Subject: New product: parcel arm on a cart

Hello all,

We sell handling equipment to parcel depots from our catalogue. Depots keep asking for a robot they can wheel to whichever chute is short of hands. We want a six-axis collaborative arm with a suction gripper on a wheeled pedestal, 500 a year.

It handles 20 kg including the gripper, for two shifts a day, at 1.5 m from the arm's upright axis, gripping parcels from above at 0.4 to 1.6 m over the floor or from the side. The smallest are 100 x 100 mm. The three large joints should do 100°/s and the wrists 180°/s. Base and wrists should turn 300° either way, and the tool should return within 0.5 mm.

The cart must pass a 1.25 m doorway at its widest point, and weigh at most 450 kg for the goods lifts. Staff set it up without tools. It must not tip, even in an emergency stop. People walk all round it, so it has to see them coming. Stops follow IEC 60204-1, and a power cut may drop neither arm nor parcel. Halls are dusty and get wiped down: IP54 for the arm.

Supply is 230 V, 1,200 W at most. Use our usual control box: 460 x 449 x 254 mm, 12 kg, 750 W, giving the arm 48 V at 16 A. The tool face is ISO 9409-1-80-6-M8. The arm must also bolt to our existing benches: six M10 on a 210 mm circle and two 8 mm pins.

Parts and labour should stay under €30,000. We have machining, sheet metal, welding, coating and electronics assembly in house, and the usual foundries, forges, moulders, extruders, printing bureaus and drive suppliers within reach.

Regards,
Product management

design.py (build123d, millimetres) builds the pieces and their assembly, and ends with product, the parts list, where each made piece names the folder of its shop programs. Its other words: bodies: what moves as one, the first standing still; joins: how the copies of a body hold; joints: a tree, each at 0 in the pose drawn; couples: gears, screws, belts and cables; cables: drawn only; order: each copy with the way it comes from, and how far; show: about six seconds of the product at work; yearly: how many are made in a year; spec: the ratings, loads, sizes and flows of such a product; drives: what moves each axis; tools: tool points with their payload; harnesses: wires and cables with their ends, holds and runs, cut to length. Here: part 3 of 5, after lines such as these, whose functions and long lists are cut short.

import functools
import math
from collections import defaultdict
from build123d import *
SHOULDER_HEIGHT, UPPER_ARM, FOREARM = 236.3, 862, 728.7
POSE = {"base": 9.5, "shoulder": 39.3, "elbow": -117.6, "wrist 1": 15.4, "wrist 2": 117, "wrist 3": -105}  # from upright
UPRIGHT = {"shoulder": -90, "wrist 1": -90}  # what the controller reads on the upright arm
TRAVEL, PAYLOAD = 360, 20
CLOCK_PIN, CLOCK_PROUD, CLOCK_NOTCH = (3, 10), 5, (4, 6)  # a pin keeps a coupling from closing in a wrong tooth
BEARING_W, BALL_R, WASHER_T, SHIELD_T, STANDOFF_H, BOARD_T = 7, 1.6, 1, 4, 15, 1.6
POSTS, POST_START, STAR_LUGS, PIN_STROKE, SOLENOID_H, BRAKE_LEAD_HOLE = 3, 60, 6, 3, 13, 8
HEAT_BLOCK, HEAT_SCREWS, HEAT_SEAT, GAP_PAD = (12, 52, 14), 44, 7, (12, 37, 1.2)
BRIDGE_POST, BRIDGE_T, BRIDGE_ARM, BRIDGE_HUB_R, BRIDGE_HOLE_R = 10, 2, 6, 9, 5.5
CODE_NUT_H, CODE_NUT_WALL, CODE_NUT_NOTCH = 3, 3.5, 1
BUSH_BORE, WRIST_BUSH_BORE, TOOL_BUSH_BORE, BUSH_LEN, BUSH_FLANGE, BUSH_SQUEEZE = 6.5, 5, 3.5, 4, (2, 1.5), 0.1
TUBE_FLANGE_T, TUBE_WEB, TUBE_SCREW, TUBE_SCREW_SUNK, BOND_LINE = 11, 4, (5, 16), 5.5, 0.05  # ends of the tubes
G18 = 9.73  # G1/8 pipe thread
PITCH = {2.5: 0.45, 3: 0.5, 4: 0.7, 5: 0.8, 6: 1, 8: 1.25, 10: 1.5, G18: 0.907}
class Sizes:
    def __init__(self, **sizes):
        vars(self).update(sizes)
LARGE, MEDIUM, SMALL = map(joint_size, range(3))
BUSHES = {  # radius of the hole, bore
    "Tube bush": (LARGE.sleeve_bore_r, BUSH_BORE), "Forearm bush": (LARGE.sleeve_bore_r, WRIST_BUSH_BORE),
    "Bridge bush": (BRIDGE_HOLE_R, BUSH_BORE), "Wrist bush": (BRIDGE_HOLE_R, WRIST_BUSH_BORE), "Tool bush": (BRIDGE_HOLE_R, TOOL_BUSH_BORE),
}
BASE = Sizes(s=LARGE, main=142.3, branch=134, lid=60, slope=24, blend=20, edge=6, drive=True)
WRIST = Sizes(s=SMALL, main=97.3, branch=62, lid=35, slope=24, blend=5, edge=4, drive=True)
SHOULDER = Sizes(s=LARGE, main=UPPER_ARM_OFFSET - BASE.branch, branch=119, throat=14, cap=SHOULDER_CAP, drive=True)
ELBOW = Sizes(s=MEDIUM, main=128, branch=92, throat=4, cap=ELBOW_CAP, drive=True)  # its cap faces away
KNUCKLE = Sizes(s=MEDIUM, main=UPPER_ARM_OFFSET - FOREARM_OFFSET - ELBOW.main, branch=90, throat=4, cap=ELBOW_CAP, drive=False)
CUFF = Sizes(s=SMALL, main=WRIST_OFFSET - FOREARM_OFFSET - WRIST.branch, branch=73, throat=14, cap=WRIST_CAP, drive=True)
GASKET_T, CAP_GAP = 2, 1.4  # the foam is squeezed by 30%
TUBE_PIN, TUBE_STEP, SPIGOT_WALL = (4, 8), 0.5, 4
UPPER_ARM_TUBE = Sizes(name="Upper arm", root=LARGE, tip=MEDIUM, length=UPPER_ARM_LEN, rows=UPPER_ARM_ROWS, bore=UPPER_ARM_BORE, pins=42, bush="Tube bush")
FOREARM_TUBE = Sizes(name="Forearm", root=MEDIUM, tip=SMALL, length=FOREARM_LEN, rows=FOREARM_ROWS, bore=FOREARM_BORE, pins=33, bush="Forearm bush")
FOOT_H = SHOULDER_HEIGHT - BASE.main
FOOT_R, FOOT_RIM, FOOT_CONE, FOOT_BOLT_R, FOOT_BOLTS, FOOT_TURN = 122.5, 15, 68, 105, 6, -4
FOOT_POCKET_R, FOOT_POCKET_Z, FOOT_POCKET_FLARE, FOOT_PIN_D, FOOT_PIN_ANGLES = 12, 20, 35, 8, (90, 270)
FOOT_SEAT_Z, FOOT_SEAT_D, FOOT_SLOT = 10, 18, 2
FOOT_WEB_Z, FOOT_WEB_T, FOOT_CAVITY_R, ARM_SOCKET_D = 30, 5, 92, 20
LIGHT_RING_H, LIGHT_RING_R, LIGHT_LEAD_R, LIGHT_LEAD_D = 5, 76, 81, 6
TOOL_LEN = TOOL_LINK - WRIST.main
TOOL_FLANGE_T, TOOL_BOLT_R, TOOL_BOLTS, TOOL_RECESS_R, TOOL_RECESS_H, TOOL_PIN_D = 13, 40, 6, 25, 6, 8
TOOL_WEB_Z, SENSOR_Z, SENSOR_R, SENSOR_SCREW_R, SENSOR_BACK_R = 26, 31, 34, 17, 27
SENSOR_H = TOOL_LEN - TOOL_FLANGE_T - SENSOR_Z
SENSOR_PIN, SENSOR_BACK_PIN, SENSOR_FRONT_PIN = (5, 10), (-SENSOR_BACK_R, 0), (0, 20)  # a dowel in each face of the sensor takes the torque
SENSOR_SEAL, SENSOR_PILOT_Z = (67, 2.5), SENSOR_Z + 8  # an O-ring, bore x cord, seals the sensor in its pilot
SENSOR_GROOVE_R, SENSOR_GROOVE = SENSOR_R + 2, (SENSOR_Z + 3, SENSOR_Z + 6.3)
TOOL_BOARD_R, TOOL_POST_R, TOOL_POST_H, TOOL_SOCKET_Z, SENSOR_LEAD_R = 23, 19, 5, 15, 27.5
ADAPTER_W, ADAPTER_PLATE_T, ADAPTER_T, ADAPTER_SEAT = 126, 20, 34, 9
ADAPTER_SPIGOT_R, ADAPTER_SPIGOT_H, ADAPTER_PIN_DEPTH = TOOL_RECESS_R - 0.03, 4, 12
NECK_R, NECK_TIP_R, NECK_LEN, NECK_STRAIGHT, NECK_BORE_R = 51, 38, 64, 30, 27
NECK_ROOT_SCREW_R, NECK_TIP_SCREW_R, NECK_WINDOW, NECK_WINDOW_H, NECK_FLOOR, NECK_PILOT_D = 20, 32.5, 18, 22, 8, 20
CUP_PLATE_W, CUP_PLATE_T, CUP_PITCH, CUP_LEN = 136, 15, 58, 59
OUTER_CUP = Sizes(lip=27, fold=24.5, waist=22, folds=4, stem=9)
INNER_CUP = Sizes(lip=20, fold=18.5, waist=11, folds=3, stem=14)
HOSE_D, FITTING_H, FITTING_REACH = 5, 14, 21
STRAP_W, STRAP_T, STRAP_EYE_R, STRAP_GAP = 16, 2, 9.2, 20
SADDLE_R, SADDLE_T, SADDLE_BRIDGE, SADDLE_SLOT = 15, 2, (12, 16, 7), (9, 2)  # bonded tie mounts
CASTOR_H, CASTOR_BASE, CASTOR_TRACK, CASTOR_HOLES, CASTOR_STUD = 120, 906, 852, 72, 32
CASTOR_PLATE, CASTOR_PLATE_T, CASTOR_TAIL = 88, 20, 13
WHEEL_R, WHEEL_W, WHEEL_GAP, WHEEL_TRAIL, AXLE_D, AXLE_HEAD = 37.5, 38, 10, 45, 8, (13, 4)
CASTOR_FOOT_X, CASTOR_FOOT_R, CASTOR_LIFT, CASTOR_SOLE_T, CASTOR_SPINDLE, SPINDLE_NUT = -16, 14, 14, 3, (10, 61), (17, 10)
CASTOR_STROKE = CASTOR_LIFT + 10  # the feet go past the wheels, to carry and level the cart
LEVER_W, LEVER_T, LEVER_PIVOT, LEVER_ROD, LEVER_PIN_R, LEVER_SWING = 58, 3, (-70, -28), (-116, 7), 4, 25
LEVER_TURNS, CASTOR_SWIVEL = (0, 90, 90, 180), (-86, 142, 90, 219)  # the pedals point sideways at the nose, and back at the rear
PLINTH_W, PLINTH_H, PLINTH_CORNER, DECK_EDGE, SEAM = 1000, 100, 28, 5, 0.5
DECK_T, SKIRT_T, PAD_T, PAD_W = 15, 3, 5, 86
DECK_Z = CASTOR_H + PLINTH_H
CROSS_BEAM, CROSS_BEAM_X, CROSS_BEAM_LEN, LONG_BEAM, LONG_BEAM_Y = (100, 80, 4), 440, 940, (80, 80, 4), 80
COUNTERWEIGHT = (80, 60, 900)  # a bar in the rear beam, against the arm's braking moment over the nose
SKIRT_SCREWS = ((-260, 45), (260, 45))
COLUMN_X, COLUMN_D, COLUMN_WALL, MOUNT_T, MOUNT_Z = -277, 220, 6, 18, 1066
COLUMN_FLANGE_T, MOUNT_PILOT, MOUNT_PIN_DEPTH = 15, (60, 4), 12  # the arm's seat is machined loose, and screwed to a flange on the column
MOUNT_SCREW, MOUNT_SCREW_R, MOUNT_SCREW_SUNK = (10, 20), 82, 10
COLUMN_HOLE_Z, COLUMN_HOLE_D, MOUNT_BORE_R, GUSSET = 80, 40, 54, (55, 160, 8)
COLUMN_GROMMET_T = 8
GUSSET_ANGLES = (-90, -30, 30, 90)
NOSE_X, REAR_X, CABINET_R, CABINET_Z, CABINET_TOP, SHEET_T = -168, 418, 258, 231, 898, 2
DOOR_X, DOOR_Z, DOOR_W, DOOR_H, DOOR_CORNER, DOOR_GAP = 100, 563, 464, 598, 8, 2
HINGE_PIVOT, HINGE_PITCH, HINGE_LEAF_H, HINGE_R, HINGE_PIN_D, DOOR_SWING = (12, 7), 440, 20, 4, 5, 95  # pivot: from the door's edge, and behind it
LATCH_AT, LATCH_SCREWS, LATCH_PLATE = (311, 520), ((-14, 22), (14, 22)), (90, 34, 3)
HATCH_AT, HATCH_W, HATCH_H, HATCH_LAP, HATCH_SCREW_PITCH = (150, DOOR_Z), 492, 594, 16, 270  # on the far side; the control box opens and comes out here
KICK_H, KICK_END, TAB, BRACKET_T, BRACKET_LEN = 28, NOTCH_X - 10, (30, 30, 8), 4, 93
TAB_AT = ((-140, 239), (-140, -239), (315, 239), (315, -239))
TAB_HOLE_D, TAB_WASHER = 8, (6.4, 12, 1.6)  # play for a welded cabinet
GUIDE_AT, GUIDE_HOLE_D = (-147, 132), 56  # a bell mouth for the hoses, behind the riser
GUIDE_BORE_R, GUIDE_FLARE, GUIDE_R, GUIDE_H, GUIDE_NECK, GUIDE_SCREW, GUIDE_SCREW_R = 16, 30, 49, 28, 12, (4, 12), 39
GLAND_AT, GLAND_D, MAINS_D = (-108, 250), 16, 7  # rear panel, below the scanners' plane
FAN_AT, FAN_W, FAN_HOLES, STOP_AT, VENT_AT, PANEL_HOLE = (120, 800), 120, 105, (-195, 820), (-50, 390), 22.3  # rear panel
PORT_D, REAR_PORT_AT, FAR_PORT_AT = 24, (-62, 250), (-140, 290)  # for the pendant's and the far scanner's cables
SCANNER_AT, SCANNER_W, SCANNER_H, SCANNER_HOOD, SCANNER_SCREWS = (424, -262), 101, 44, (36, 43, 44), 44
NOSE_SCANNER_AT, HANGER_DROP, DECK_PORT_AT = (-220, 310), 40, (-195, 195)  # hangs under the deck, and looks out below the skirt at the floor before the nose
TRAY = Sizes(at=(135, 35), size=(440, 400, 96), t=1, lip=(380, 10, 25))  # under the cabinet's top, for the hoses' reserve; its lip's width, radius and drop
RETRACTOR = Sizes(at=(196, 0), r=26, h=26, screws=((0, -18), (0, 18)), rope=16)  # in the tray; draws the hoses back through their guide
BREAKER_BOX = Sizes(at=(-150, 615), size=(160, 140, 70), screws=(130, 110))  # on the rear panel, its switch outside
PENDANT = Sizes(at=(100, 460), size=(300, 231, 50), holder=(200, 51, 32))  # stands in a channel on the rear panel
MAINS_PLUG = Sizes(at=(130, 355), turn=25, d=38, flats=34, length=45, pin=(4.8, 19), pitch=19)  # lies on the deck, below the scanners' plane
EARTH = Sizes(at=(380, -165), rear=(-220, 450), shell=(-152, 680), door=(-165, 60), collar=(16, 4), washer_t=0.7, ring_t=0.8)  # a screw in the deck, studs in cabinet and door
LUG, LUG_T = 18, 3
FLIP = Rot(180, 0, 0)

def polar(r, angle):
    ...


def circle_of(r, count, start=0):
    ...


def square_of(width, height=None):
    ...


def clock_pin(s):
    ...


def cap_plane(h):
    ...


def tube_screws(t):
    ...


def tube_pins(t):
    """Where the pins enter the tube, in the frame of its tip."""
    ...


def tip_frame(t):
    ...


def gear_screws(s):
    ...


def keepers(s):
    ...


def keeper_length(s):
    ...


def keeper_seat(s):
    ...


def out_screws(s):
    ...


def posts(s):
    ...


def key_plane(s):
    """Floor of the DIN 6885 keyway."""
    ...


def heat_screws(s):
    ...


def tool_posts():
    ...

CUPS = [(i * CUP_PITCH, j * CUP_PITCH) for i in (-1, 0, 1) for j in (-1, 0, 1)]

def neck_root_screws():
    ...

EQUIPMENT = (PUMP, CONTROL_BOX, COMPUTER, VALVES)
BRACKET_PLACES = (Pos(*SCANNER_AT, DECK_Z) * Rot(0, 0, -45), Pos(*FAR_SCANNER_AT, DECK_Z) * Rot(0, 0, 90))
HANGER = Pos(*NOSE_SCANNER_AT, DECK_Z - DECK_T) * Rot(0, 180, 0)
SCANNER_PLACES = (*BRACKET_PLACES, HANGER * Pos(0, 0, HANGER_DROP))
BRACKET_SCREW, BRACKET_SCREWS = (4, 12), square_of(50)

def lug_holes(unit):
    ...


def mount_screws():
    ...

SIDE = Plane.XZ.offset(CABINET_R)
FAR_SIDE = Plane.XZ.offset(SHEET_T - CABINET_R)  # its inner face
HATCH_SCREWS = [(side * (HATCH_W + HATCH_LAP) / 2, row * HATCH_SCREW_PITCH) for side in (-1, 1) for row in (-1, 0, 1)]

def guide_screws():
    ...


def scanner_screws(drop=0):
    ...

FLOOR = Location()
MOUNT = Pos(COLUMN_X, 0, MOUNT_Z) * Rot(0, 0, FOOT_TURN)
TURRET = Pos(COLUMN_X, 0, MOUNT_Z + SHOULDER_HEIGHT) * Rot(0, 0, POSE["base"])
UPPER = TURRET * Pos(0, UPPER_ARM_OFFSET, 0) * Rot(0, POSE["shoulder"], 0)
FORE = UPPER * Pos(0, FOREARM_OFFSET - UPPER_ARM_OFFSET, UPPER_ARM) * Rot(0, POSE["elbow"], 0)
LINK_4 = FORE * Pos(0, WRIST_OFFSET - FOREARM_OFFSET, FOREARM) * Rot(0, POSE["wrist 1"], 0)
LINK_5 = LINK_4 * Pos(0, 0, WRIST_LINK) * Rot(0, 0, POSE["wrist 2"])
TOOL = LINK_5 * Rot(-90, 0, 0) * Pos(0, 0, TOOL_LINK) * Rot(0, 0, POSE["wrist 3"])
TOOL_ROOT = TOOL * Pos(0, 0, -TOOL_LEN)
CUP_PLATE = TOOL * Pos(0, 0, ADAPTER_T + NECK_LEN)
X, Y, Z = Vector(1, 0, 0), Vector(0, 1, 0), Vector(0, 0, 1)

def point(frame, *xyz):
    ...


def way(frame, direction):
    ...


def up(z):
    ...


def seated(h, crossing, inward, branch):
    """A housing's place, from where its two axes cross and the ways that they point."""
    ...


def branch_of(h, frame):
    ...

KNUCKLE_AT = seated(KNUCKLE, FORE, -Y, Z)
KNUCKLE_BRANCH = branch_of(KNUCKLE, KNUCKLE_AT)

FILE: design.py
AXES = [
    Sizes(name="base", housing="Base housing", h=BASE, at=seated(BASE, TURRET, Z, Y), case="turret", out="cart"),
    Sizes(name="shoulder", housing="Shoulder housing", h=SHOULDER, at=seated(SHOULDER, UPPER, Y, Z), case="upper arm", out="turret"),
    Sizes(name="elbow", housing="Elbow housing", h=ELBOW, at=seated(ELBOW, UPPER * up(UPPER_ARM), Y, -Z), case="upper arm", out="forearm"),
    Sizes(name="wrist 1", housing="Cuff housing", h=CUFF, at=seated(CUFF, FORE * up(FOREARM), -Y, -Z), case="forearm", out="inner wrist"),
    Sizes(name="wrist 2", housing="Wrist housing", h=WRIST, at=seated(WRIST, LINK_4, -Z, -Y), case="inner wrist", out="outer wrist"),
    Sizes(name="wrist 3", housing="Wrist housing", h=WRIST, at=seated(WRIST, LINK_5, -Y, -Z), case="outer wrist", out="tool"),
]
J1, J2, J3, J4, J5, J6 = AXES
for axis in AXES:
    axis.s, axis.branch = axis.h.s, branch_of(axis.h, axis.at)
for axis, mate in zip(AXES, (MOUNT * up(FOOT_H) * FLIP, J1.branch, KNUCKLE_AT, J5.branch, J6.branch, TOOL_ROOT)):
    axis.output = mate * FLIP

# ---------------------------------------------------------------- copies, joins and the order of assembly

PLACES, BODIES, JOINS, JOINTS, COUPLES, DRIVES = defaultdict(list), defaultdict(list), [], [], [], []


class Bench:
    """The steps of one sub-assembly, given in its own frame."""

    def __init__(self, frame, body):
        self.frame, self.body, self.steps = frame, body, []

    def copies(self, name, places=FLOOR, body=None):
        names = []
        for place in places if isinstance(places, list) else [places]:
            PLACES[name].append(self.frame * place)
            names.append(f"{name}-{len(PLACES[name])}")
        BODIES[body or self.body] += names
        return names

    def put(self, names, side=None, travel=0, **more):
        self.steps.append({"put": names, **({"from": way(self.frame, side), "travel": travel} if travel else {}), **more})

    def fit(self, name, places=FLOOR, side=None, travel=0, body=None, **joins):
        """Places copies, puts them in from that side, and joins them: press="Shaft-1"."""
        names = self.copies(name, places, body)
        self.put(names, side, travel)
        JOINS.extend([copy, other, kind] for copy in names for kind, other in joins.items())
        return names[0]

    def screw(self, size, face, points, body=None):
        """Cap screws whose heads bear on that face."""
        return self.fit("Screw M%gx%g" % size, [face * Pos(*p) for p in points], Vector(way(face, Z)), size[1] + 60, body)

    def group(self, name, bench, side=None, travel=0):
        self.steps.append({"group": name, "steps": bench.steps})
        self.steps.append({"put": ["@" + name], **({"from": way(bench.frame, side), "travel": travel} if travel else {})})


def hinge(name, on, moves, frame, direction=Z, **more):
    JOINTS.append({"name": name, "type": "hinge", "on": on, "moves": moves, "at": point(frame, 0, 0, 0), "axis": way(frame, direction), **more})


def fit_bearing(bench, s, z, shaft, rotor, seat_body, side):
    rings = bench.copies(f"{s.kit} bearing inner ring", up(z), rotor) + bench.copies(f"{s.kit} bearing outer ring", up(z), seat_body)
    bench.put(rings, side, 30)
    JOINS.append([rings[0], shaft, "glue"])
    return rings[1]

def build_joint(axis):
    """Rotor, then cartridge, then the cartridge in its housing. Bonded seats take retaining compound, and part when heated."""
    s, n, rotor_body, pin_body = axis.s, axis.s.name, f"{axis.name} rotor", f"{axis.name} brake pin"
    turned = axis.at.inverse() * axis.output

    spindle = Bench(axis.at, rotor_body)
    shaft = spindle.fit(f"{n} motor shaft")
    spindle.fit(f"{n} key", key_plane(s).location, X, 20, press=shaft)
    rotor = spindle.fit(f"{n} motor rotor", FLOOR, Z, 70, glue=shaft)
    spindle.fit(f"{n} brake spring", up(s.hub_z), Z, 35)
    for name, z in (  # the locking ring is set to the slip torque on the bench, with threadlocker
        ("brake spacer", s.star_z - 2 * WASHER_T), ("friction washer", s.star_z - WASHER_T), ("brake star", s.star_z),
        ("friction washer", s.nut_z - 2 * WASHER_T), ("brake spacer", s.nut_z - WASHER_T), ("locking ring", s.nut_z),
    ):
        spindle.fit(f"{s.kit} {name}", up(z), Z, 35)
    fit_bearing(spindle, s, s.rear_z, shaft, rotor_body, axis.case, Z)  # floats in the end shield; the front one locates the rotor

    drive, shield_top = Bench(axis.at, axis.case), up(s.shield_z + SHIELD_T)
    carrier = drive.fit(f"{n} motor carrier")
    drive.fit(f"{s.kit} shaft seal", up(s.seal_z), Z, 70, press=carrier)
    stator, axis.windings = drive.copies(f"{n} motor stator") + drive.copies(f"{n} motor windings")
    drive.put([stator, axis.windings], Z, 70)
    drive.group(rotor_body, spindle, Z, 130)
    drive.fit(f"{n} end shield", FLOOR, Z, 30)
    drive.fit("Board standoff", [shield_top * Pos(*p) for p in posts(s)], Z, 30)
    if s is not SMALL:
        stage = shield_top * Rot(0, 0, s.stage_angle) * Pos(s.switch_r, 0)
        block = drive.fit("Heat block", stage, Z, 30)
        drive.screw((3, 12), shield_top * up(HEAT_SEAT), heat_screws(s))
        drive.fit("Gap pad", stage * up(HEAT_BLOCK[2]), Z, 30, glue=block)  # self-adhesive
    brake = shield_top * Pos(0, -s.pin_at)
    axis.solenoid, pin = drive.copies(f"{s.kit} brake solenoid", brake) + drive.copies(f"{s.kit} brake pin", brake, pin_body)
    drive.put([axis.solenoid, pin], Z, 30)
    gear = [copy for name in ("flexspline", "output bearing ring", "output bearing rollers", "output seal") for copy in drive.copies(f"{n} {name}")]
    gear += drive.copies(f"{n} circular spline", turned, axis.out) + drive.copies(f"{n} wave generator", FLOOR, rotor_body)
    drive.put(gear, -Z, 60)
    drive.screw((3, keeper_length(s)), up(keeper_seat(s)) * FLIP, keepers(s))
    front = fit_bearing(drive, s, s.front_z, shaft, rotor_body, axis.out, -Z)
    output = Bench(axis.output, axis.out)
    axis.flange = output.fit(f"{n} output flange")
    sleeve = output.fit(f"{n} cable sleeve", FLOOR, -Z, 160, press=axis.flange)
    output.fit("Clocking pin", Pos(*clock_pin(s), -CLOCK_PROUD), -Z, 20, press=axis.flange)
    drive.group(f"{axis.name} output", output, -Z, 160)
    drive.screw(s.out_screw, turned * FLIP, out_screws(s), axis.out)
    drive.fit(f"{s.kit} motor encoder ring", up(s.code_z), Z, 30, rotor_body, glue=shaft)
    axis.board = drive.fit(f"{n} drive board", up(s.board_z), Z, 30)
    drive.fit(f"{s.kit} output encoder ring", up(s.output_track_z), Z, 30, axis.out)
    drive.fit(f"{s.kit} encoder nut", up(s.code_nut_z), Z, 30, axis.out)  # with a threadlocker that a hand tool undoes
    drive.fit("Bridge standoff", [Pos(*p, s.board_z + BOARD_T) for p in posts(s)], Z, 30)
    axis.bridge = drive.fit(f"{n} cable bridge", up(s.bridge_z), Z, 30)
    drive.screw((3, 6), up(s.bridge_z + BRIDGE_T), posts(s))
    axis.bush = drive.fit("Bridge bush" if s is LARGE else "Tool bush" if axis is J6 else "Wrist bush", up(s.bridge_z + BRIDGE_T), Z, 20, press=axis.bridge)
    axis.closed = drive.fit(f"{s.kit} sleeve guide", up(-2) * FLIP, -Z, 20, axis.out, press=sleeve)
    JOINS.extend([[stator, carrier, "glue"], [front, axis.flange, "glue"], [gear[-1], shaft, "press"]])

    joint = Bench(axis.at, axis.case)
    axis.shell = joint.fit(axis.housing)
    joint.group(f"{axis.name} cartridge", drive, -Z, 200)
    joint.screw(s.gear_screw, up(s.head_z) * FLIP, gear_screws(s))

    rides = axis in (J1, J2)  # these two turn with the link that they drive
    reading = POSE[axis.name] + UPRIGHT.get(axis.name, 0)
    on, moves = (axis.out, axis.case) if rides else (axis.case, axis.out)
    sense = -Z if s is SMALL else Z
    hinge(axis.name, on, moves, axis.at * up(s.gear_z + s.gear_len / 2), sense, range=[-TRAVEL - reading, TRAVEL - reading])
    hinge(rotor_body, axis.case, rotor_body, axis.at * up(s.rear_z), -sense if rides else sense)
    COUPLES.append({"follows": rotor_body, "drive": axis.name, "ratio": s.ratio + 1, "between": [gear[-1], gear[-2]], "unit": True})  # the flexspline is held
    JOINTS.append({"name": f"{axis.name} brake", "type": "slide", "on": axis.case, "moves": pin_body, "at": point(axis.at * brake, 0, 0, 0), "axis": way(axis.at, -Z), "range": [0, PIN_STROKE], "holds_by": [axis.solenoid, pin]})
    DRIVES.append({"joint": axis.name, "by": [stator, rotor], "rated": s.torque[0], "peak": s.torque[1], "speed": s.speed, "brake": True})
    return joint


def build_tube(t, frame, body):
    """A tube and its two finished ends, which epoxy bonds and seals. Gives the bench and the ends."""
    link, bushes = Bench(frame, body), []
    tube = link.fit(f"{t.name} tube")
    root = link.fit(f"{t.name} root", FLOOR, -Z, 30, glue=tube)
    link.fit("Screw M%gx%g" % TUBE_SCREW, [Pos(*p, t.root.gap + TUBE_SCREW_SUNK) * FLIP for p in tube_screws(t)], -Z, 60)
    tip = link.fit(f"{t.name} tip", tip_frame(t), Z, 60, glue=tube)
    for place in tube_pins(t):
        place = tip_frame(t) * place * up(-TUBE_PIN[1] - 0.1)
        link.fit("Grooved pin", place, Vector(way(place, Z)), 20, press=tip)
    for rim, s, place, side in ((root, t.root, FLOOR, -Z), (tip, t.tip, tip_frame(t), Z)):
        link.fit("Clocking pin", place * Pos(*clock_pin(s), -CLOCK_PROUD), side, 20, press=rim)
        bushes.append(link.fit(t.bush, place * FLIP, side, 20, press=rim))
    t.bushes = bushes
    return link, root, tip


def close_collar(steps, s, frame, body, *rims):
    collar = Bench(frame, body)
    halves = [collar.fit(f"{s.name} collar half", Rot(0, 0, turn), side, 110) for turn, side in ((0, Y), (180, -Y))]
    for turn in (0, 180):
        face = Rot(0, 0, turn) * Pos(s.collar_screw_r, s.collar_lug) * Rot(-90, 0, 0)
        collar.screw(s.collar_screw, face, [(0, 0)])
    band = collar.copies(f"{s.name} seal band")
    collar.put(band, in_place="opened")  # a closed ring, slid on before the coupling is joined and then over the collar
    JOINS.extend([[half, rim, "clamp"] for half in halves for rim in rims])
    steps += collar.steps


def build_plinth():
    frame, under = Bench(FLOOR, "cart"), DECK_Z - DECK_T
    deck = frame.fit("Deck", up(under))
    beam_z = under - CROSS_BEAM[1] / 2
    for side in (-1, 1):  # all MAG fillet welds
        beam = frame.fit("Cross beam", Pos(side * CROSS_BEAM_X, 0, beam_z) * Rot(0, 0, 90), -Z, 100, weld=deck)
        for y in (-CASTOR_TRACK / 2, CASTOR_TRACK / 2):
            corner = Pos(side * CASTOR_BASE / 2, y, CASTOR_H)
            pad = frame.fit("Castor pad", corner, -Z, 30, weld=beam)
            frame.fit("Castor stud", [corner * Pos(*p) * FLIP for p in square_of(CASTOR_HOLES)], -Z, 30, weld=pad)
    sunk = (CROSS_BEAM[1] - COUNTERWEIGHT[1]) / 2 - CROSS_BEAM[2]
    frame.fit("Counterweight", Pos(CROSS_BEAM_X, 0, beam_z - sunk) * Rot(0, 0, 90), Y, CROSS_BEAM_LEN + 30, weld=beam)
    frame.fit("Long beam", [Pos(0, y, beam_z) for y in (-LONG_BEAM_Y, LONG_BEAM_Y)], -Z, 100, weld=deck)
    JOINS.extend([f"Long beam-{a}", f"Cross beam-{b}", "weld"] for a in (1, 2) for b in (1, 2))
    frame.fit("Skirt", up(CASTOR_H), -Z, 100, weld=deck)
    foot = Pos(COLUMN_X, 0, DECK_Z)
    column = frame.fit("Column", foot, Z, 50, weld=deck)
    for turn in GUSSET_ANGLES:
        gusset = frame.fit("Gusset", foot * Rot(0, 0, turn) * Pos(COLUMN_D / 2, GUSSET[2] / 2) * Rot(90, 0, 0), Vector(*polar(1, turn)), 60, weld=column)
        JOINS.append([gusset, deck, "weld"])
    frame.fit("Column flange", MOUNT * up(-MOUNT_T - COLUMN_FLANGE_T), Z, 30, weld=column)
    return frame


REAR = Location(Plane.YZ.offset(REAR_X))
DOOR = SIDE.location * Pos(DOOR_X, DOOR_Z, -SHEET_T)
GLAND = REAR * Pos(*GLAND_AT)
BREAKER = REAR * Pos(*BREAKER_BOX.at)
HATCH = FAR_SIDE.location * Pos(*HATCH_AT)
DOOR_HINGE = Pos(DOOR_X - (DOOR_W - DOOR_GAP) / 2 + HINGE_PIVOT[0], SHEET_T - CABINET_R + HINGE_PIVOT[1], DOOR_Z)
REAR_EARTH = REAR * Pos(*EARTH.rear, -SHEET_T) * FLIP
SHELL_EARTH = SIDE.location * Pos(*EARTH.shell, -SHEET_T) * FLIP
DOOR_EARTH = DOOR * Pos(*EARTH.door) * FLIP
COLUMN_STRAP = Sizes(name="Column strap", r=COLUMN_D / 2, at=Pos(COLUMN_X, 0, 470) * Rot(0, 0, -57), ends=180, gap=0, skew=0, lean=0)  # takes the hoses' pull off the valves
TRAY_AT = Pos(*TRAY.at, CABINET_TOP - SHEET_T - TRAY.size[2])
REEL = TRAY_AT * Pos(*RETRACTOR.at, TRAY.t)
PLUG_AT = Pos(*MAINS_PLUG.at, DECK_Z + MAINS_PLUG.flats / 2) * Rot(0, 0, MAINS_PLUG.turn)


def earth_stud(bench, at, sheet, body=None):
    seat = EARTH.collar[1]
    for name, z in (("Earth stud", 0), ("Earth lock washer", seat), ("Earth nut", seat + EARTH.washer_t + EARTH.ring_t)):
        bench.put(bench.copies(name, at * up(z), body), path=[way(at, 130 * Z), [0, 0, -600]])
    JOINS.append([f"Earth stud-{len(PLACES['Earth stud'])}", sheet, "weld"])


def build_cabinet():
    cabinet = Bench(FLOOR, "cart")
    shell = cabinet.fit("Cabinet shell")  # TIG seams, dressed flush
    for p in HATCH_SCREWS:
        cabinet.put(cabinet.copies("Weld nut", HATCH * Pos(*p)), path=[[0, -30, 0], [0, 0, -700]])
        JOINS.append([f"Weld nut-{len(PLACES['Weld nut'])}", shell, "weld"])
    latch = Pos(LATCH_AT[0], SHEET_T - CABINET_R, LATCH_AT[1])
    cabinet.fit("Latch plate", latch * up(-LATCH_PLATE[2]), Z, 400, weld=shell)
    leaves = []
    for side in (-1, 1):
        place = DOOR_HINGE * up(side * HINGE_PITCH / 2)
        frame, leaf = cabinet.copies("Hinge frame", place) + cabinet.copies("Hinge leaf", place, "door")
        cabinet.put([frame, leaf], side * Z, 150)
        JOINS.append([frame, shell, "weld"])
        leaves.append(leaf)
    door = cabinet.fit("Door", DOOR, -Y, 30, "door")
    JOINS.extend([leaf, door, "weld"] for leaf in leaves)
    strip = cabinet.fit("Kick strip", up(DECK_Z), -Z, 40, weld=shell)
    rear = cabinet.fit("Rear panel", REAR * up(-SHEET_T), X, 30, weld=shell)
    top = cabinet.fit("Cabinet top", up(CABINET_TOP - SHEET_T), Z, 30, weld=shell)
    JOINS.append([top, rear, "weld"])
    cabinet.fit("Riser", Pos(COLUMN_X, 0, CABINET_TOP), Z, 30, weld=top)
    cabinet.fit("Pendant holder", REAR * Pos(*PENDANT.at) * Pos(0, -SHEET_T, SHEET_T + PENDANT.holder[1] / 2) * Rot(-90, 0, 0), X, 30, weld=rear)
    cabinet.fit("Hose tray", TRAY_AT, -Z, 700, weld=top)
    cabinet.fit("Fixing tab", [Pos(*p, DECK_Z) for p in TAB_AT], -Z, 20, weld=strip)
    cabinet.put(cabinet.copies("Hose retractor", REEL), path=[[0, 0, 2], [-TRAY.size[0] - 30, 0, 0], [0, 0, -700]])
    cabinet.fit("Screw M5x10", [REEL * Pos(*p, -TRAY.t) * FLIP for p in RETRACTOR.screws], -Z, 700)
    cabinet.fit("Hose guide", Pos(*GUIDE_AT, CABINET_TOP), Z, 30)
    cabinet.fit("Screw M%gx%g" % GUIDE_SCREW, [Pos(*GUIDE_AT, CABINET_TOP - SHEET_T) * Pos(*p) * FLIP for p in guide_screws()], -Z, 700)
    cabinet.fit("Cable port", REAR * Pos(*REAR_PORT_AT, -SHEET_T), X, 20, snap=rear)
    cabinet.fit("Cable port", FAR_SIDE.location * Pos(*FAR_PORT_AT) * FLIP, Y, 20, snap=shell)
    earth_stud(cabinet, REAR_EARTH, rear)
    earth_stud(cabinet, SHELL_EARTH, shell)
    earth_stud(cabinet, DOOR_EARTH, door, "door")
    hinge("door", "cart", "door", DOOR_HINGE, -Z, range=[0, DOOR_SWING], holds_by=[cabinet.fit("Door latch", latch, Y, 520), door])
    cabinet.screw((3, 5), latch * up(2), LATCH_SCREWS)
    cabinet.fit("Fan", REAR * Pos(*FAN_AT, -SHEET_T - 25), -Z, 660)
    cabinet.screw((4, 35), REAR * Pos(*FAN_AT), square_of(FAN_HOLES))
    cabinet.fit("Fan nut", [REAR * Pos(*FAN_AT) * Pos(*p, -SHEET_T - 25) * FLIP for p in square_of(FAN_HOLES)], -X, 20)
    cabinet.fit("Stop button", REAR * Pos(*STOP_AT), X, 60)
    cabinet.fit("Stop button nut", REAR * Pos(*STOP_AT, -SHEET_T - 6), -X, 60)
    cabinet.fit("Mains gland", GLAND, X, 60)
    cabinet.put(cabinet.copies("Gland nut", GLAND * up(-SHEET_T - 5)), path=[[-80, 0, 0], [0, 0, -300]])
    cabinet.put(cabinet.copies("Breaker box", BREAKER * up(-SHEET_T)), path=[[-80, 0, 0], [0, 520, 0]])
    cabinet.screw((5, 10), BREAKER, square_of(*BREAKER_BOX.screws))
    cabinet.fit("Main switch handle", BREAKER, X, 60)
    return cabinet


def build_cart():
    cart = Bench(FLOOR, "cart")
    cart.group("plinth", build_plinth())
    cart.fit("Skirt screw", [Pos(-PLINTH_W / 2, y, CASTOR_H + z) * Rot(0, -90, 0) for y, z in SKIRT_SCREWS], -X, 30)
    cart.fit("Column grommet", Pos(COLUMN_X + COLUMN_D / 2 - COLUMN_GROMMET_T, 0, DECK_Z + COLUMN_HOLE_Z) * Rot(0, 90, 0), X, 20)
    cart.fit("Deck grommet", Pos(*DECK_PORT_AT, DECK_Z - DECK_T), Z, 30)
    for k, (corner, turn, swivel) in enumerate(zip(square_of(CASTOR_BASE, CASTOR_TRACK), LEVER_TURNS, CASTOR_SWIVEL)):
        top, fork, wheel = Pos(*corner, CASTOR_H), f"castor {k + 1}", f"wheel {k + 1}"
        turned = top * Rot(0, 0, swivel)
        axle = turned * Pos(WHEEL_TRAIL, 0, WHEEL_R - CASTOR_H) * Rot(90, 0, 0)
        head, sole, foot, lever = top * Rot(0, 0, turn), turned * Pos(CASTOR_FOOT_X, 0, CASTOR_LIFT - CASTOR_H), f"foot {k + 1}", f"lever {k + 1}"
        unit = cart.copies("Castor head", head) + cart.copies("Castor lever", head, lever) + cart.copies("Castor fork", turned, fork) + cart.copies("Castor foot", sole, foot)
        cart.put(unit + cart.copies("Castor sole", sole, foot) + cart.copies("Castor wheel", axle, wheel), -Z, 40)
        JOINS.append([f"Castor sole-{k + 1}", unit[3], "glue"])  # bonded by the castor's maker
        hinge(fork, "cart", fork, top * up(-10), holds_by=unit[::2])
        hinge(wheel, fork, wheel, axle)
        hinge(lever, "cart", lever, head * Pos(0, *LEVER_PIVOT), X, range=[0, LEVER_SWING], holds_by=unit[:2])
        JOINTS.append({"name": foot, "type": "slide", "on": fork, "moves": foot, "at": point(sole, 0, 0, CASTOR_SPINDLE[1]), "axis": [0, 0, -1], "range": [0, CASTOR_STROKE], "holds_by": unit[2:]})
        for x, y in square_of(CASTOR_HOLES):
            cart.put(cart.copies("Castor nut", top * Pos(x, y, -CASTOR_PLATE_T) * FLIP), path=[[0, 0, CASTOR_PLATE_T - CASTOR_STUD - 0.5], [2 * x, 2 * y, 0]])
    for name, unit in zip(("Vacuum pump", "Control box", "Computer", "Valve terminal"), EQUIPMENT):
        cart.fit(name, Pos(*unit.at, DECK_Z), Z, 50)
        cart.screw((6, 12), Pos(*unit.at, DECK_Z + LUG_T), lug_holes(unit))
    cart.fit("Earth lock washer", Pos(*EARTH.at, DECK_Z), Z, 20)
    EARTH.screw = cart.screw((6, 12), up(DECK_Z + EARTH.washer_t + EARTH.ring_t), [EARTH.at])
    for name, place in (*(("Scanner bracket", place) for place in BRACKET_PLACES), ("Scanner hanger", HANGER)):
        cart.fit(name, place, Vector(way(place, Z)), 100)
        cart.fit("Bracket screw", [place * Pos(*p, BRACKET_T) for p in BRACKET_SCREWS], Vector(way(place, Z)), 110)
    cart.put(cart.copies(COLUMN_STRAP.name, COLUMN_STRAP.at), in_place="wound")
    JOINS.append([f"{COLUMN_STRAP.name}-1", "Column-1", "tie"])
    cart.group("cabinet", build_cabinet(), Z, 870)
    cart.fit("Washer", [Pos(*p, DECK_Z - DECK_T) * FLIP for p in TAB_AT], -Z, 20)
    cart.screw((6, 25), up(DECK_Z - DECK_T - TAB_WASHER[2]) * FLIP, TAB_AT)
    for place, side in zip(SCANNER_PLACES, (X, X, Z)):  # each goes in, and comes out, with the cabinet on
        cart.fit("Laser scanner", place, Vector(way(place, side)), 110)
        for turn in (0, 180):
            cheek = place * Rot(0, 0, turn) * Plane.XZ.offset(SCANNER_W / 2 + BRACKET_T).location
            cart.fit("Scanner screw", [cheek * Pos(*p) for p in scanner_screws()], Vector(way(cheek, Z)), 30)
    cart.fit("Mains plug", PLUG_AT, Z, 50, rests="Deck-1")
    seat = Bench(MOUNT, "cart")
    plate = seat.fit("Mounting plate", up(-MOUNT_T), glue="Column flange-1")  # bedded on steel-filled epoxy, which sets before the screws are tightened
    seat.fit("Dowel pin", [Pos(*polar(FOOT_BOLT_R, a), -MOUNT_PIN_DEPTH) for a in FOOT_PIN_ANGLES], Z, 40, press=plate)
    cart.group("arm seat", seat, Z, 40)
    cart.screw(MOUNT_SCREW, MOUNT * up(-MOUNT_SCREW_SUNK), mount_screws())
    return cart


TOOL_SOCKET = Pos(3 - SMALL.r, 0, TOOL_SOCKET_Z) * Rot(0, -90, 0)
TOOL_BOARD = up(TOOL_WEB_Z - TOOL_POST_H) * FLIP


def build_tool_end():
    end = Bench(TOOL_ROOT, "tool")
    body, proud = end.fit("Tool body"), SENSOR_PIN[1] / 2
    end.fit("Sensor pin", Pos(*SENSOR_BACK_PIN, SENSOR_Z - proud), Z, 30, press=body)
    end.fit("Sensor seal", up(sum(SENSOR_GROOVE) / 2), Z, 30)
    end.fit("Force sensor", up(SENSOR_Z), Z, 30)
    end.screw((5, 12), up(TOOL_WEB_Z) * FLIP, circle_of(SENSOR_BACK_R, 4, 45))
    face = Bench(TOOL_ROOT * up(TOOL_LEN), "tool")
    flange = face.fit("Tool flange")
    face.fit("Sensor pin", Pos(*SENSOR_FRONT_PIN, -TOOL_FLANGE_T - proud), -Z, 20, press=flange)
    end.group("pinned flange", face, Z, 20)
    end.fit("Countersunk screw", [Pos(*p, TOOL_LEN - TOOL_RECESS_H) for p in circle_of(SENSOR_SCREW_R, 6)], Z, 40)
    end.fit("Tool standoff", [Pos(*p, TOOL_WEB_Z) * FLIP for p in tool_posts()], -Z, 40)
    end.fit("Tool board", TOOL_BOARD, -Z, 30)
    end.screw((3, 5), TOOL_BOARD * up(BOARD_T), tool_posts())
    end.fit("Tool socket", TOOL_SOCKET, -X, 30)
    return end


FITTING_TURNS = (-40, -100, -70, -110, -170, -140, -145, -120, -120)


def build_cups():
    head = Bench(CUP_PLATE, "tool")
    head.fit("Cup plate")
    head.fit("Elbow fitting", [Pos(*p) * Rot(0, 0, turn) * FLIP for p, turn in zip(CUPS, FITTING_TURNS)], -Z, 20)
    for name, corner in (("Outer", True), ("Inner", False)):
        places = [Pos(x, y, CUP_PLATE_T) for x, y in CUPS if bool(x and y) == corner]
        head.put(head.copies(f"{name} cup stem", places) + head.copies(f"{name} cup", places), Z, 20)
    return head


def on_barrel(axis, angle, z):
    """On the skin of a joint's housing, with z outward and y along the axis."""
    return axis.at * Rot(0, 0, angle) * Plane.YZ.offset(axis.s.r).location * Pos(0, z)


STRAPS = [
    Sizes(name="Upper arm strap", r=76.2, body="upper arm", tube="Upper arm tube-1", at=UPPER * Rot(0, 0, 67) * up(258), ends=135, gap=STRAP_GAP, skew=0, lean=0),
    Sizes(name="Elbow strap", r=75, body="upper arm", tube="Upper arm tube-1", at=UPPER * Rot(0, 0, 5) * up(730), ends=180, gap=0, skew=9, lean=-38),
    Sizes(name="Forearm strap", r=56.8, body="forearm", tube="Forearm tube-1", at=FORE * Rot(0, 0, 65) * up(312), ends=195, gap=0, skew=0, lean=-28),
    Sizes(name="Wrist strap", r=50.2, body="forearm", tube="Forearm tube-1", at=FORE * Rot(0, 0, 105) * up(622), ends=175, gap=0, skew=0, lean=0),
]
SADDLES = [  # on the backs of the housings
    Sizes(name="Base tie mount", r=LARGE.r, axis=J1, at=on_barrel(J1, -70, 85), turn=-3),
    Sizes(name="Inner wrist tie mount", r=SMALL.r, axis=J5, at=on_barrel(J5, 170, 27), turn=-60),
    Sizes(name="Outer wrist tie mount", r=SMALL.r, axis=J6, at=on_barrel(J6, 70, 60), turn=-4),
]


def build_robot():
    robot = build_cart()
    foot = Bench(MOUNT, "cart")
    foot.fit("Foot")
    foot.fit("Light ring", up(FOOT_H - LARGE.gap - LIGHT_RING_H), Z, 30, glue="Foot-1")
    foot.fit("Arm socket", up(FOOT_WEB_Z) * FLIP, -Z, 50)
    robot.group("foot", foot, Z, 40)
    robot.screw((10, 25), MOUNT * up(FOOT_SEAT_Z), circle_of(FOOT_BOLT_R, FOOT_BOLTS))

    def attach(name, bench, side, s, frame, body, *rims):
        robot.group(name, bench, side, 30)
        close_collar(robot.steps, s, frame, body, *rims)

    attach("base joint", build_joint(J1), Z, LARGE, J1.at, "cart", J1.flange, "Foot-1")
    attach("shoulder joint", build_joint(J2), Z, LARGE, J2.at, "turret", J2.flange, J1.shell)
    tube, root, tip = build_tube(UPPER_ARM_TUBE, J2.branch * FLIP, "upper arm")
    attach("upper arm link", tube, Z, LARGE, J2.branch, "upper arm", J2.shell, root)
    attach("elbow joint", build_joint(J3), -X, MEDIUM, J3.branch, "upper arm", J3.shell, tip)
    knuckle = robot.fit("Knuckle", KNUCKLE_AT, Vector(way(KNUCKLE_AT, Z)), 30, "forearm")
    close_collar(robot.steps, MEDIUM, KNUCKLE_AT, "forearm", J3.flange, knuckle)
    tube, root, tip = build_tube(FOREARM_TUBE, KNUCKLE_BRANCH * FLIP, "forearm")
    attach("forearm link", tube, Z, MEDIUM, KNUCKLE_BRANCH, "forearm", knuckle, root)
    attach("wrist 1 joint", build_joint(J4), -X, SMALL, J4.branch, "forearm", J4.shell, tip)
    for axis, before in ((J5, J4), (J6, J5)):
        attach(f"{axis.name} joint", build_joint(axis), -X, SMALL, axis.branch, axis.case, axis.shell, before.flange)
    attach("tool end", build_tool_end(), Z, SMALL, J6.at, "tool", "Tool body-1", J6.flange)

    hand, adapter = Bench(TOOL, "tool"), Bench(TOOL, "tool")
    adapter.fit("Gripper adapter")
    adapter.fit("Dowel pin", Pos(TOOL_BOLT_R, 0, ADAPTER_PIN_DEPTH - 1) * FLIP, -Z, 30, press="Gripper adapter-1")
    hand.group("adapter", adapter, Z, 20)
    hand.screw((8, 20), up(ADAPTER_SEAT), circle_of(TOOL_BOLT_R, TOOL_BOLTS, 30))
    hand.fit("Gripper neck", up(ADAPTER_T) * Rot(0, 0, -90), Z, 20)
    hand.screw((6, 20), up(ADAPTER_T + NECK_FLOOR), neck_root_screws())
    hand.group("cups", build_cups(), Z, 40)
    hand.screw((5, 20), up(ADAPTER_T + NECK_LEN + CUP_PLATE_T - 5), circle_of(NECK_TIP_SCREW_R, 4, 45))
    robot.steps += hand.steps

    for h, frame, body, shell in ((SHOULDER, J2.at, J2.case, J2.shell), (ELBOW, J3.at, J3.case, J3.shell), (KNUCKLE, KNUCKLE_AT, "forearm", "Knuckle-1"), (CUFF, J4.at, J4.case, J4.shell)):
        seat = Bench(frame * cap_plane(h).location, body)
        seat.fit(f"{h.cap.name} cap gasket", FLOOR, Z, 20, glue=shell)  # self-adhesive
        seat.fit(f"{h.cap.name} cap", up(CAP_GAP), Z, 30, snap=shell)
        robot.steps += seat.steps
    for strap in STRAPS:
        robot.put(robot.copies(strap.name, strap.at, strap.body), in_place="wound")
        JOINS.append([f"{strap.name}-1", strap.tube, "glue" if strap.gap else "tie"])
    for saddle in SADDLES:
        robot.fit(saddle.name, saddle.at, Vector(way(saddle.at, Z)), 20, saddle.axis.case, glue=saddle.axis.shell)
    robot.fit("Hatch", HATCH * up(-2 * SHEET_T), Y, 30)
    robot.screw((5, 10), HATCH * up(-2 * SHEET_T) * FLIP, HATCH_SCREWS)
    robot.fit("Teach pendant", REAR * Pos(*PENDANT.at, SHEET_T + 0.5), Z, 50, rests="Pendant holder-1")
    return robot.steps


ORDER = build_robot()

# ---------------------------------------------------------------- materials and bought parts

ALU, ALU_SHEET, CAST, STEEL, SHEET = "aluminium 6061-T6", "aluminium 5052-H32", "aluminium A356", "mild steel S235", "steel DC01"
GREY, WHITE, BLACK, BRIGHT = "#77767a paint", "#eeeef0 paint", "#141416 paint", "aluminium"
PIECES = {}


def made(material, finish, *names, **more):
    for name in names:
        PIECES[name] = {"folder": name.lower().replace(" ", "_"), "material": material, "finish": finish, **more}


def bought(name, what, material, finish, grams, *threads, **more):
    PIECES[name] = {"bought": what, "material": material, "finish": finish, "grams": grams, **({"threads": list(threads)} if threads else {}), **more}


def thread(male, d, start, end, pitch=None):
    return {"male": male, "d": d, "pitch": pitch or PITCH[d], "from": list(start), "to": list(end)}


def threads(male, d, z0, z1, points=((0, 0),), pitch=None):
    return [thread(male, d, (*p, z0), (*p, z1), pitch) for p in points]


# The foundry supplies all castings solution treated and aged (T6).
made(CAST, GREY, "Base housing", "Shoulder housing", "Elbow housing", "Knuckle", "Cuff housing", "Wrist housing")
made(ALU, BRIGHT, "Upper arm tube", "Forearm tube")
made(ALU, BRIGHT, "Foot", "Tool body", "Tool flange", "Upper arm root", "Upper arm tip", "Forearm root", "Forearm tip", "Heat block")
made("ASA", "#8fbbe3 plastic", "Shoulder cap", "Elbow cap", "Wrist cap")
made("foam", "black rubber", "Shoulder cap gasket", "Elbow cap gasket", "Wrist cap gasket")  # closed-cell EPDM
made("FR4", "green plastic", "Tool board")
made(ALU, BLACK, "Gripper adapter", "Cup plate")
made(ALU, "#2b95e0 paint", "Gripper neck")
made(STEEL, BLACK, "Deck", "Skirt", "Cross beam", "Long beam", "Castor pad", "Column", "Gusset", "Column flange", "Counterweight")
made(STEEL, WHITE, "Fixing tab")
made(SHEET, WHITE, "Cabinet shell", "Cabinet top", "Rear panel", "Riser", "Door", "Kick strip", "Hatch", "Latch plate", "Pendant holder", "Hose tray")
made(STEEL, BLACK, "Scanner bracket", "Scanner hanger")
made(STEEL, "zinc steel", "Mounting plate")
made("acetal (POM)", "black plastic", "Hose guide")

UNIT_GRAMS = {  # ring, rollers, seal, circular spline, flexspline, wave generator; stator, windings, rotor
    LARGE: (2360, 130, 8, 1260, 370, 680, 1510, 380, 750),
    MEDIUM: (1380, 80, 6, 790, 230, 310, 490, 190, 240),
    SMALL: (400, 16, 3, 210, 80, 72, 155, 45, 75),
}

for s, grams in UNIT_GRAMS.items():
    n, (torque, rpm, amps) = s.name, s.motor
    made("aluminium 7075-T6", BRIGHT, f"{n} collar half")
    made("rubber NBR", "black rubber", f"{n} seal band")
    made("steel C45", "steel", f"{n} output flange")
    made("steel C45", "steel", f"{n} motor shaft", threads=threads(True, 2 * s.brake_seat_r, s.rear_z, s.nut_z - 1.5, pitch=1))
    made(ALU, BRIGHT, f"{n} motor carrier", f"{n} end shield")
    made(ALU, BRIGHT, f"{n} cable sleeve", threads=threads(True, 2 * s.code_seat_r, *s.code_thread, pitch=s.code_pitch))
    made(ALU_SHEET, BRIGHT, f"{n} cable bridge")
    made("FR4", "green plastic", f"{n} drive board")
    gear = f"strain wave reducer, high-torque hat unit {s.gear} with crossed roller output bearing, {s.ratio} to 1, %g N m mean, %g repeated peak, %g momentary" % s.gear_torque
    bought(f"{n} output bearing ring", gear, "bearing steel", "steel", grams[0])
    bought(f"{n} output bearing rollers", gear, "bearing steel", "chrome", grams[1])
    bought(f"{n} output seal", gear, "rubber NBR", "black rubber", grams[2])
    bought(f"{n} circular spline", gear, "alloy steel", "steel", grams[3], *threads(False, s.out_screw[0], s.gear_z, s.out_screw[1] + 2, out_screws(s)))
    bought(f"{n} flexspline", gear, "alloy steel", "blackened steel", grams[4])
    bought(f"{n} wave generator", gear, "bearing steel", "chrome", grams[5])
    motor = f"frameless torque motor {2 * s.stator_r:g} x {s.stack}, bore {2 * s.hub_r:g}, {torque} N m, 48 V, {rpm} rpm, {amps} A, with a thermistor in its winding"
    bought(f"{n} motor stator", motor, "laminated silicon steel", "steel", grams[6])
    bought(f"{n} motor windings", motor, "copper, potted", "copper", grams[7])
    bought(f"{n} motor rotor", motor, "steel ring with neodymium magnets", "nickel", grams[8])
    spring = f"nested wave spring {2 * s.brake_seat_r + 0.8:g} x {2 * s.washer_r}, {s.spring_h + 4:g} high free, {s.spring_force} N at {s.spring_h}"
    bought(f"{n} brake spring", spring, "spring steel", "blackened steel", 2 if s is SMALL else 9)
    bought(f"{n} key", f"parallel key DIN 6885 A {s.key} x {s.key} x {s.cam_len - 2}", "steel C45", "steel", round(0.007 * s.key**2 * (s.cam_len - 2), 1))

KIT_GRAMS = {LARGE: (14, 18, 14, 2, 17, 2.5, 55, 30), SMALL: (7, 11, 3, 0.7, 8, 1, 28, 12)}
for s, grams in KIT_GRAMS.items():
    n, washer = s.kit, f"{2 * s.brake_seat_r + 0.8:g} x {2 * s.washer_r}"
    made("steel C45", "blackened steel", f"{n} brake star")
    made("stainless steel 304", "steel", f"{n} brake spacer")
    bearing = f"thin section bearing {2 * s.journal_r} x {2 * s.bearing_r} x {BEARING_W}, radial, sealed"
    bought(f"{n} bearing inner ring", bearing, "bearing steel", "chrome", grams[0])
    bought(f"{n} bearing outer ring", bearing, "bearing steel", "chrome", grams[1])
    bought(f"{n} shaft seal", "rotary shaft seal %g x %g x %g, NBR" % s.seal, "rubber NBR", "black rubber", grams[2])
    bought(f"{n} friction washer", f"friction washer {washer} x {WASHER_T}, moulded brake lining, friction 0.35", "phenolic resin with aramid fibre", "#6b4a2b plastic", grams[3])
    made("steel C45", "blackened steel", f"{n} locking ring", threads=threads(False, 2 * s.brake_seat_r, 0, s.nut_h, pitch=1))
    made("brass C360", "brass", f"{n} encoder nut", threads=threads(False, 2 * s.code_seat_r, 0, CODE_NUT_H, pitch=s.code_pitch))
    solenoid = f"tubular solenoid 24 V 1.5 W, {s.solenoid_d} x {SOLENOID_H}, spring-extended pin, stroke {PIN_STROKE}"
    bought(f"{n} brake solenoid", solenoid, "steel", "zinc steel", grams[4], *threads(True, s.nose_d, 0, -SHIELD_T - 1))
    bought(f"{n} brake pin", solenoid, "hardened steel", "chrome", grams[5])
    code = f"absolute magnetic encoder ring, axial nonius tracks of {s.poles[0]} and {s.poles[0] - 1} pole pairs, poles {s.poles[1]} wide, bore"
    bought(f"{n} motor encoder ring", f"{code} {2 * s.journal_r - 1}", "steel with a ferrite track", "blackened steel", grams[6])
    bought(f"{n} output encoder ring", f"{code} {2 * s.sleeve_r - 1}", "steel with a ferrite track", "blackened steel", grams[7])

# Screws in the arm and the gripper are class 12.9, set with threadlocker.
PIECES.update({name: {"bought": "ISO4762 " + name.split()[1]} for name in PLACES if name.startswith("Screw")})
PIECES.update({"Countersunk screw": {"bought": "ISO10642 M5x16"}, "Washer": {"bought": "ISO7089 M6"}, "Fan nut": {"bought": "ISO10511 M4"}, "Earth nut": {"bought": "ISO4032 M6"}})
PIECES.update({"Castor nut": {"bought": "ISO7040 M8"}, "Dowel pin": {"bought": "ISO2338 8x20"}, "Clocking pin": {"bought": "ISO2338 %gx%g" % CLOCK_PIN}})
PIECES.update({"Sensor pin": {"bought": "ISO2338 %gx%g" % SENSOR_PIN}, "Sensor seal": {"bought": "ORING %gx%g" % SENSOR_SEAL}})
PIECES.update({"Bracket screw": {"bought": "ISO10642 M%gx%g" % BRACKET_SCREW}, "Scanner screw": {"bought": "ISO4762 M5x12", "finish": "zinc steel"}})
PIECES["Skirt screw"] = {"bought": "ISO7380 M6x8", "finish": "blackened steel"}
for name, h, stud, deep in (("Board standoff", STANDOFF_H, 10, 7), ("Bridge standoff", BRIDGE_POST, 6, 5), ("Tool standoff", TOOL_POST_H, 4.5, 4.2)):
    bought(name, f"male-female hexagon standoff M3 x {h} + {stud}, 5.5 across flats", "brass", "brass", 0.22 * h, *threads(True, 3, 0, -stud), *threads(False, 3, h, h - deep))
bought("Grooved pin", "grooved pin ISO 8740 %g x %g" % TUBE_PIN, "stainless steel 303", "steel", 0.8)
bought("Castor stud", f"weld stud M8 x 35, {CASTOR_STUD} long when welded", STEEL, "steel", 12, *threads(True, 8, CASTOR_STUD, 2))
bought("Earth stud", "earthing weld stud M6 x 10 on a collar %g x %g" % EARTH.collar, STEEL, "steel", 8.5, *threads(True, 6, EARTH.collar[1] + 10, EARTH.collar[1] + 1))
bought("Weld nut", "hexagon weld nut with flange DIN 977 M5", STEEL, "steel", 2.4, *threads(False, 5, 0, 5))
for name, grams in (("Hinge frame", 55), ("Hinge leaf", 19)):
    bought(name, f"concealed weld-on hinge for flush doors, {DOOR_SWING} degrees", STEEL, WHITE, grams)
bought("Door latch", "push-to-open latch with a magnet, holds 25 N, pushed in 2 mm it throws the door 14 mm", "PA6", "grey plastic", 18)
bought("Gap pad", "insulating thermal gap pad %g x %g x %g, 5 W/m K, adhesive on one side" % GAP_PAD, "silicone rubber", "grey rubber", 1.6)
for s in KIT_GRAMS:
    bought(f"{s.kit} sleeve guide", f"flanged plastic bush {2 * s.guide_r - 2:g} x {2 * s.guide_r:g} x {BUSH_LEN}", "acetal (POM)", "white plastic", round(0.08 * s.guide_r, 1))
for name, (r, bore) in BUSHES.items():
    bought(name, f"slit strain relief bush for a {2 * r:g} mm hole and a {bore} mm bundle", "rubber EPDM", "black rubber", round(0.025 * r**2, 1))
bought("Light ring", "LED status ring 24 V 2 W, potted in smoked polycarbonate", "PC", "#1d1f24 plastic", 45)
bought("Arm socket", "circular connector M23, 4 power and 5 signal pins, panel, 28 A", "brass", "nickel", 70, *threads(True, ARM_SOCKET_D, 0, -8, pitch=1.5))
bought("Tool socket", "circular connector M8, 8 pins, female, panel, with leads, 30 V 1.5 A", "brass", "nickel", 8, *threads(True, 8, 0, -13, pitch=1))
bought("Force sensor", "sealed six-axis force and torque sensor, measuring 200 N and 20 N m, overload 2000 N and 150 N m, with leads", "aluminium", "#c9a24a paint", 130,
       *threads(False, 5, 0, 9, circle_of(SENSOR_BACK_R, 4, 45)), *threads(False, 5, SENSOR_H, SENSOR_H - 11, circle_of(SENSOR_SCREW_R, 6)))
for name, cup, finish in (("Outer", OUTER_CUP, "#c3dd1e plastic"), ("Inner", INNER_CUP, "#0f55b8 plastic")):
    what = f"bellows suction cup {2 * cup.lip} mm, {cup.folds} folds, G1/8 male with sealing ring"
    bought(f"{name} cup", what, "silicone rubber", finish, cup.lip - 6)
    bought(f"{name} cup stem", what, "aluminium", "black paint" if cup is OUTER_CUP else finish, 7, *threads(True, G18, 0, -7))
bought("Elbow fitting", f"push-in elbow G1/8 with sealing ring, {HOSE_D} mm tube, swivelling, 10 bar", "brass", "nickel", 13, *threads(True, G18, 0, -6))
for strap in (*STRAPS, COLUMN_STRAP):
    bought(strap.name, f"hook-and-loop hose strap {STRAP_W} mm, {'self-adhesive' if strap.gap else 'with buckle'}, for a {2 * strap.r:.0f} mm tube", "fabric webbing", "black fabric", 14)
for saddle in SADDLES:
    bought(saddle.name, f"pliable bond-on cable tie mount {2 * SADDLE_R} mm, set in two-part epoxy, for ties to 8 mm", "PA6", "black plastic", 4)
castor = f"pressed steel levelling castor with swivel lock, twin 75 mm wheels, self-locking ratchet screw foot with a rubber sole, stroke {CASTOR_STROKE}, plate {CASTOR_PLATE} x {CASTOR_PLATE + CASTOR_TAIL}, 250 kg"  # the cart works on its feet
bought("Castor head", castor, "steel", "zinc steel", 700)
bought("Castor lever", castor, "steel", "zinc steel", 170)
bought("Castor fork", castor, "steel", "zinc steel", 800)
bought("Castor foot", castor, "steel", "zinc steel", 60)
bought("Castor sole", castor, "rubber NBR", "grey rubber", 3)
bought("Castor wheel", castor, "PA6", "#d9dadc plastic", 130)
bought("Control box", "robot control box 100-240 V 750 W, 48 V 16 A arm supply with current limit and brake chopper, safety board, 460 x 449 x 254", "steel", "#b9babd paint", 12000)
bought("Computer", "fanless industrial computer with graphics module, 230 V 150 W", "aluminium", "#2c2e33 paint", 4200)
bought("Vacuum pump", "vacuum pump set 230 V 250 W: dry vane pump 6 m3/h on a 4 l tank, with non-return valve, relief valve, vacuum switch, and intake filter with water trap", "aluminium", "#5b6670 paint", 9000)
bought("Valve terminal", "vacuum valve terminal, nine bistable 3/2 valves with pressure sensors, 24 V 10 W", "aluminium", "#3b3d42 plastic", 620)
bought("Breaker box", "mains distribution box 230 V with main switch, 10 A breaker with 30 mA residual current trip, earth bar and four outlets", "PC V0", "#d0d2d4 plastic", 850,
       *threads(False, 5, 0, -10, square_of(*BREAKER_BOX.screws)), *threads(False, 22, 0, -12, pitch=1.5))
bought("Main switch handle", "rotary handle for a 22 mm hole, takes a padlock", "PA6", "red plastic", 45, *threads(True, 22, 0, -12, pitch=1.5))
bought("Teach pendant", "teach pendant 24 V 12 W with touch screen, power button and emergency stop, %g x %g x %g, with its cable" % PENDANT.size, "PC-ABS", "#3b3d42 plastic", 1800)
bought("Fan", "axial fan 120 x 120 x 25, 24 V 3 W, 135 m3/h", "PBT", "black plastic", 150)
stop = "emergency stop button 22 mm, 40 mm head, twist release, 2 NC, M12 socket"
bought("Stop button", stop, "PA6", "red plastic", 56, *threads(True, 22, 0, -13, pitch=1.5))
bought("Stop button nut", "panel nut M22 x 1.5", "PA6", "grey plastic", 4, *threads(False, 22, 0, 6, pitch=1.5))
bought("Mains gland", "cable gland M16 x 1.5", "PA6", "black plastic", 9, *threads(True, GLAND_D, 0, -9, pitch=1.5))
bought("Gland nut", "gland nut M16 x 1.5", "PA6", "black plastic", 2, *threads(False, GLAND_D, 0, 5, pitch=1.5))
bought("Mains plug", "earthed mains plug CEE 7/7, 250 V 16 A, with screw terminals and cord grip", "PA6", "black plastic", 55)
bought("Laser scanner", "safety laser scanner 275 degrees, 24 V 4 W, two OSSD outputs", "aluminium", "#0d0d0f plastic", 670,
       *[thread(False, 5, (x, y * SCANNER_W / 2, z), (x, y * (SCANNER_W / 2 - 9), z)) for x, z in scanner_screws() for y in (-1, 1)])
bought("Earth lock washer", "toothed lock washer DIN 6797 A 6.4", "spring steel", "zinc steel", 0.3)
bought("Column grommet", f"open grommet for a {COLUMN_HOLE_D} mm hole, groove {COLUMN_GROMMET_T} mm", "rubber NBR", "black rubber", 11)
bought("Deck grommet", f"open grommet for a {PORT_D} mm hole, groove {DECK_T} mm", "rubber NBR", "black rubber", 6)
bought("Hose retractor", "spring reel, 15 N, with 1 m of coated wire rope and a webbing sling", "PA6", "grey plastic", 120, *threads(False, 5, 0, 11, RETRACTOR.screws))
bought("Cable port", f"open snap bushing for a {PORT_D} mm hole in {SHEET_T} mm sheet", "PA66", "black plastic", 2)

# ---------------------------------------------------------------- wiring and hoses
# 230 V, 10 A: mains lead > main switch and breaker > control box (750 W), computer (150 W), vacuum pump set (250 W, run by its vacuum switch).
# 48 V, limited to 16 A: control box > arm cable > socket in the foot > the six drive boards in a chain. A 10 A fuse on the elbow's board guards the thinner wires beyond it.
#   The bridges step the current up at low speed; the planner trades speed against load to stay within the supply.
#   The brake chopper lies on the arm's side of the contactors, and each board has a clamp diode.
# 24 V, 2 A: control box > three scanners, stop button, pendant, valves, fan, light ring.
# 24 V, 0.5 A: safety board > a wire of its own in the chain > the six brake solenoids, each switched by both channels of its drive board, in series.
# RS-485: one twisted pair along the chain, terminated in the control box and on the tool board. A TVS array guards it at each board's bus sockets.
# Stops (IEC 60204-1): a scanner orders category 2, the drives brake and hold. A stop button orders category 1: the drives brake, and at rest,
#   or after 0.6 s, the safety board drops the brakes and opens the 48 V contactors. The brakes slip only after a fault or a power cut.
#   The planner holds each axis to the speed from which its peak torque, less the weight's share, stops it within that time, and to the acceleration that keeps the cart on all four feet.
# Each drive board: three half bridges > motor lead; 12 V > gate drivers; 5 V > both encoder chips, whose data is divided down to 3.2 V; 3.3 V > controller, thermistors in winding and power stage.
#   A second processor, with its own regulator and transceiver, reads the output encoder and the currents, compares with the controller, and can cut the gate drivers' 12 V.
# Tool: 1 A fuse on the last drive board > tool board > its own 24 V > force sensor and tool socket
# Vacuum: in a power cut the valves stay as they are, and tank and non-return valve keep the parcel on the cups.
# Earth: breaker box > deck (and with it column and arm) and cabinet; cabinet > door.

BUS_PINS = ("+48V", "+48V", "BRAKE_FEED", "BUS_A", "GND", "GND", "TOOL", "BUS_B")
HARNESSES = []
CUT = {  # free lengths
    "Base motor lead": 115, "Shoulder motor lead": 115, "Elbow motor lead": 120, "Wrist 1 motor lead": 85, "Wrist 2 motor lead": 85, "Wrist 3 motor lead": 85,
    "Base thermistor lead": 65, "Shoulder thermistor lead": 65, "Elbow thermistor lead": 65, "Wrist 1 thermistor lead": 60, "Wrist 2 thermistor lead": 60, "Wrist 3 thermistor lead": 60,
    "Base brake lead": 38, "Shoulder brake lead": 38, "Elbow brake lead": 38, "Wrist 1 brake lead": 34, "Wrist 2 brake lead": 34, "Wrist 3 brake lead": 34,
    "Foot lead": 150, "Lamp lead": 190, "Base bus": (85, 305), "Shoulder bus": (85, 310, 100), "Upper arm bus": (100, 140, 655, 135, 90), "Forearm bus": (80, 305, 570, 110, 54),
    "Wrist 1 bus": (47, 250, 54), "Wrist 2 bus": (47, 260, 54), "Tool bus": (48, 255),
    "Sensor lead": 45, "Tool socket lead": 20, "Arm cable": 890, "Control box cord": 105, "Computer cord": 97, "Pump cord": 255, "Network cable": 130,
    "Valve cable": 320, "Scanner cable": 145, "Far scanner cable": 325, "Nose scanner cable": 470, "Pendant cable": 2440, "Stop cable": 275, "Fan cable": 110, "Pump hose": 148, "Deck earth": 350, "Cabinet earth": 85, "Door earth": 190, "Mains lead": (340, 2040),
    "Vacuum hoses": (1730, 930, 484, 1000, 318, 665, 675, 800),
}


def end(on, by, frame, at, out, **more):
    return {"on": on, "by": by, "at": point(frame, *at), "out": way(frame, out), **more}


def plug(board, ref, **more):
    return {"board": board, "ref": ref, **more}


def through(frame, *points):
    return [point(frame, *p) for p in points]


def harness(name, after, a, b, points, **more):
    """A run from a to b, led along points and through the holds that are named among them."""
    lengths = iter(CUT[name] if isinstance(CUT[name], tuple) else [CUT[name]])
    run = [item for stop in ("a", *points) for item in ([stop, next(lengths)] if isinstance(stop, str) else [stop])]
    HARNESSES.append({"name": name, "after": after, "ends": {"a": a, "b": b}, "runs": [[*run, "b"]], **more})
    return HARNESSES[-1]
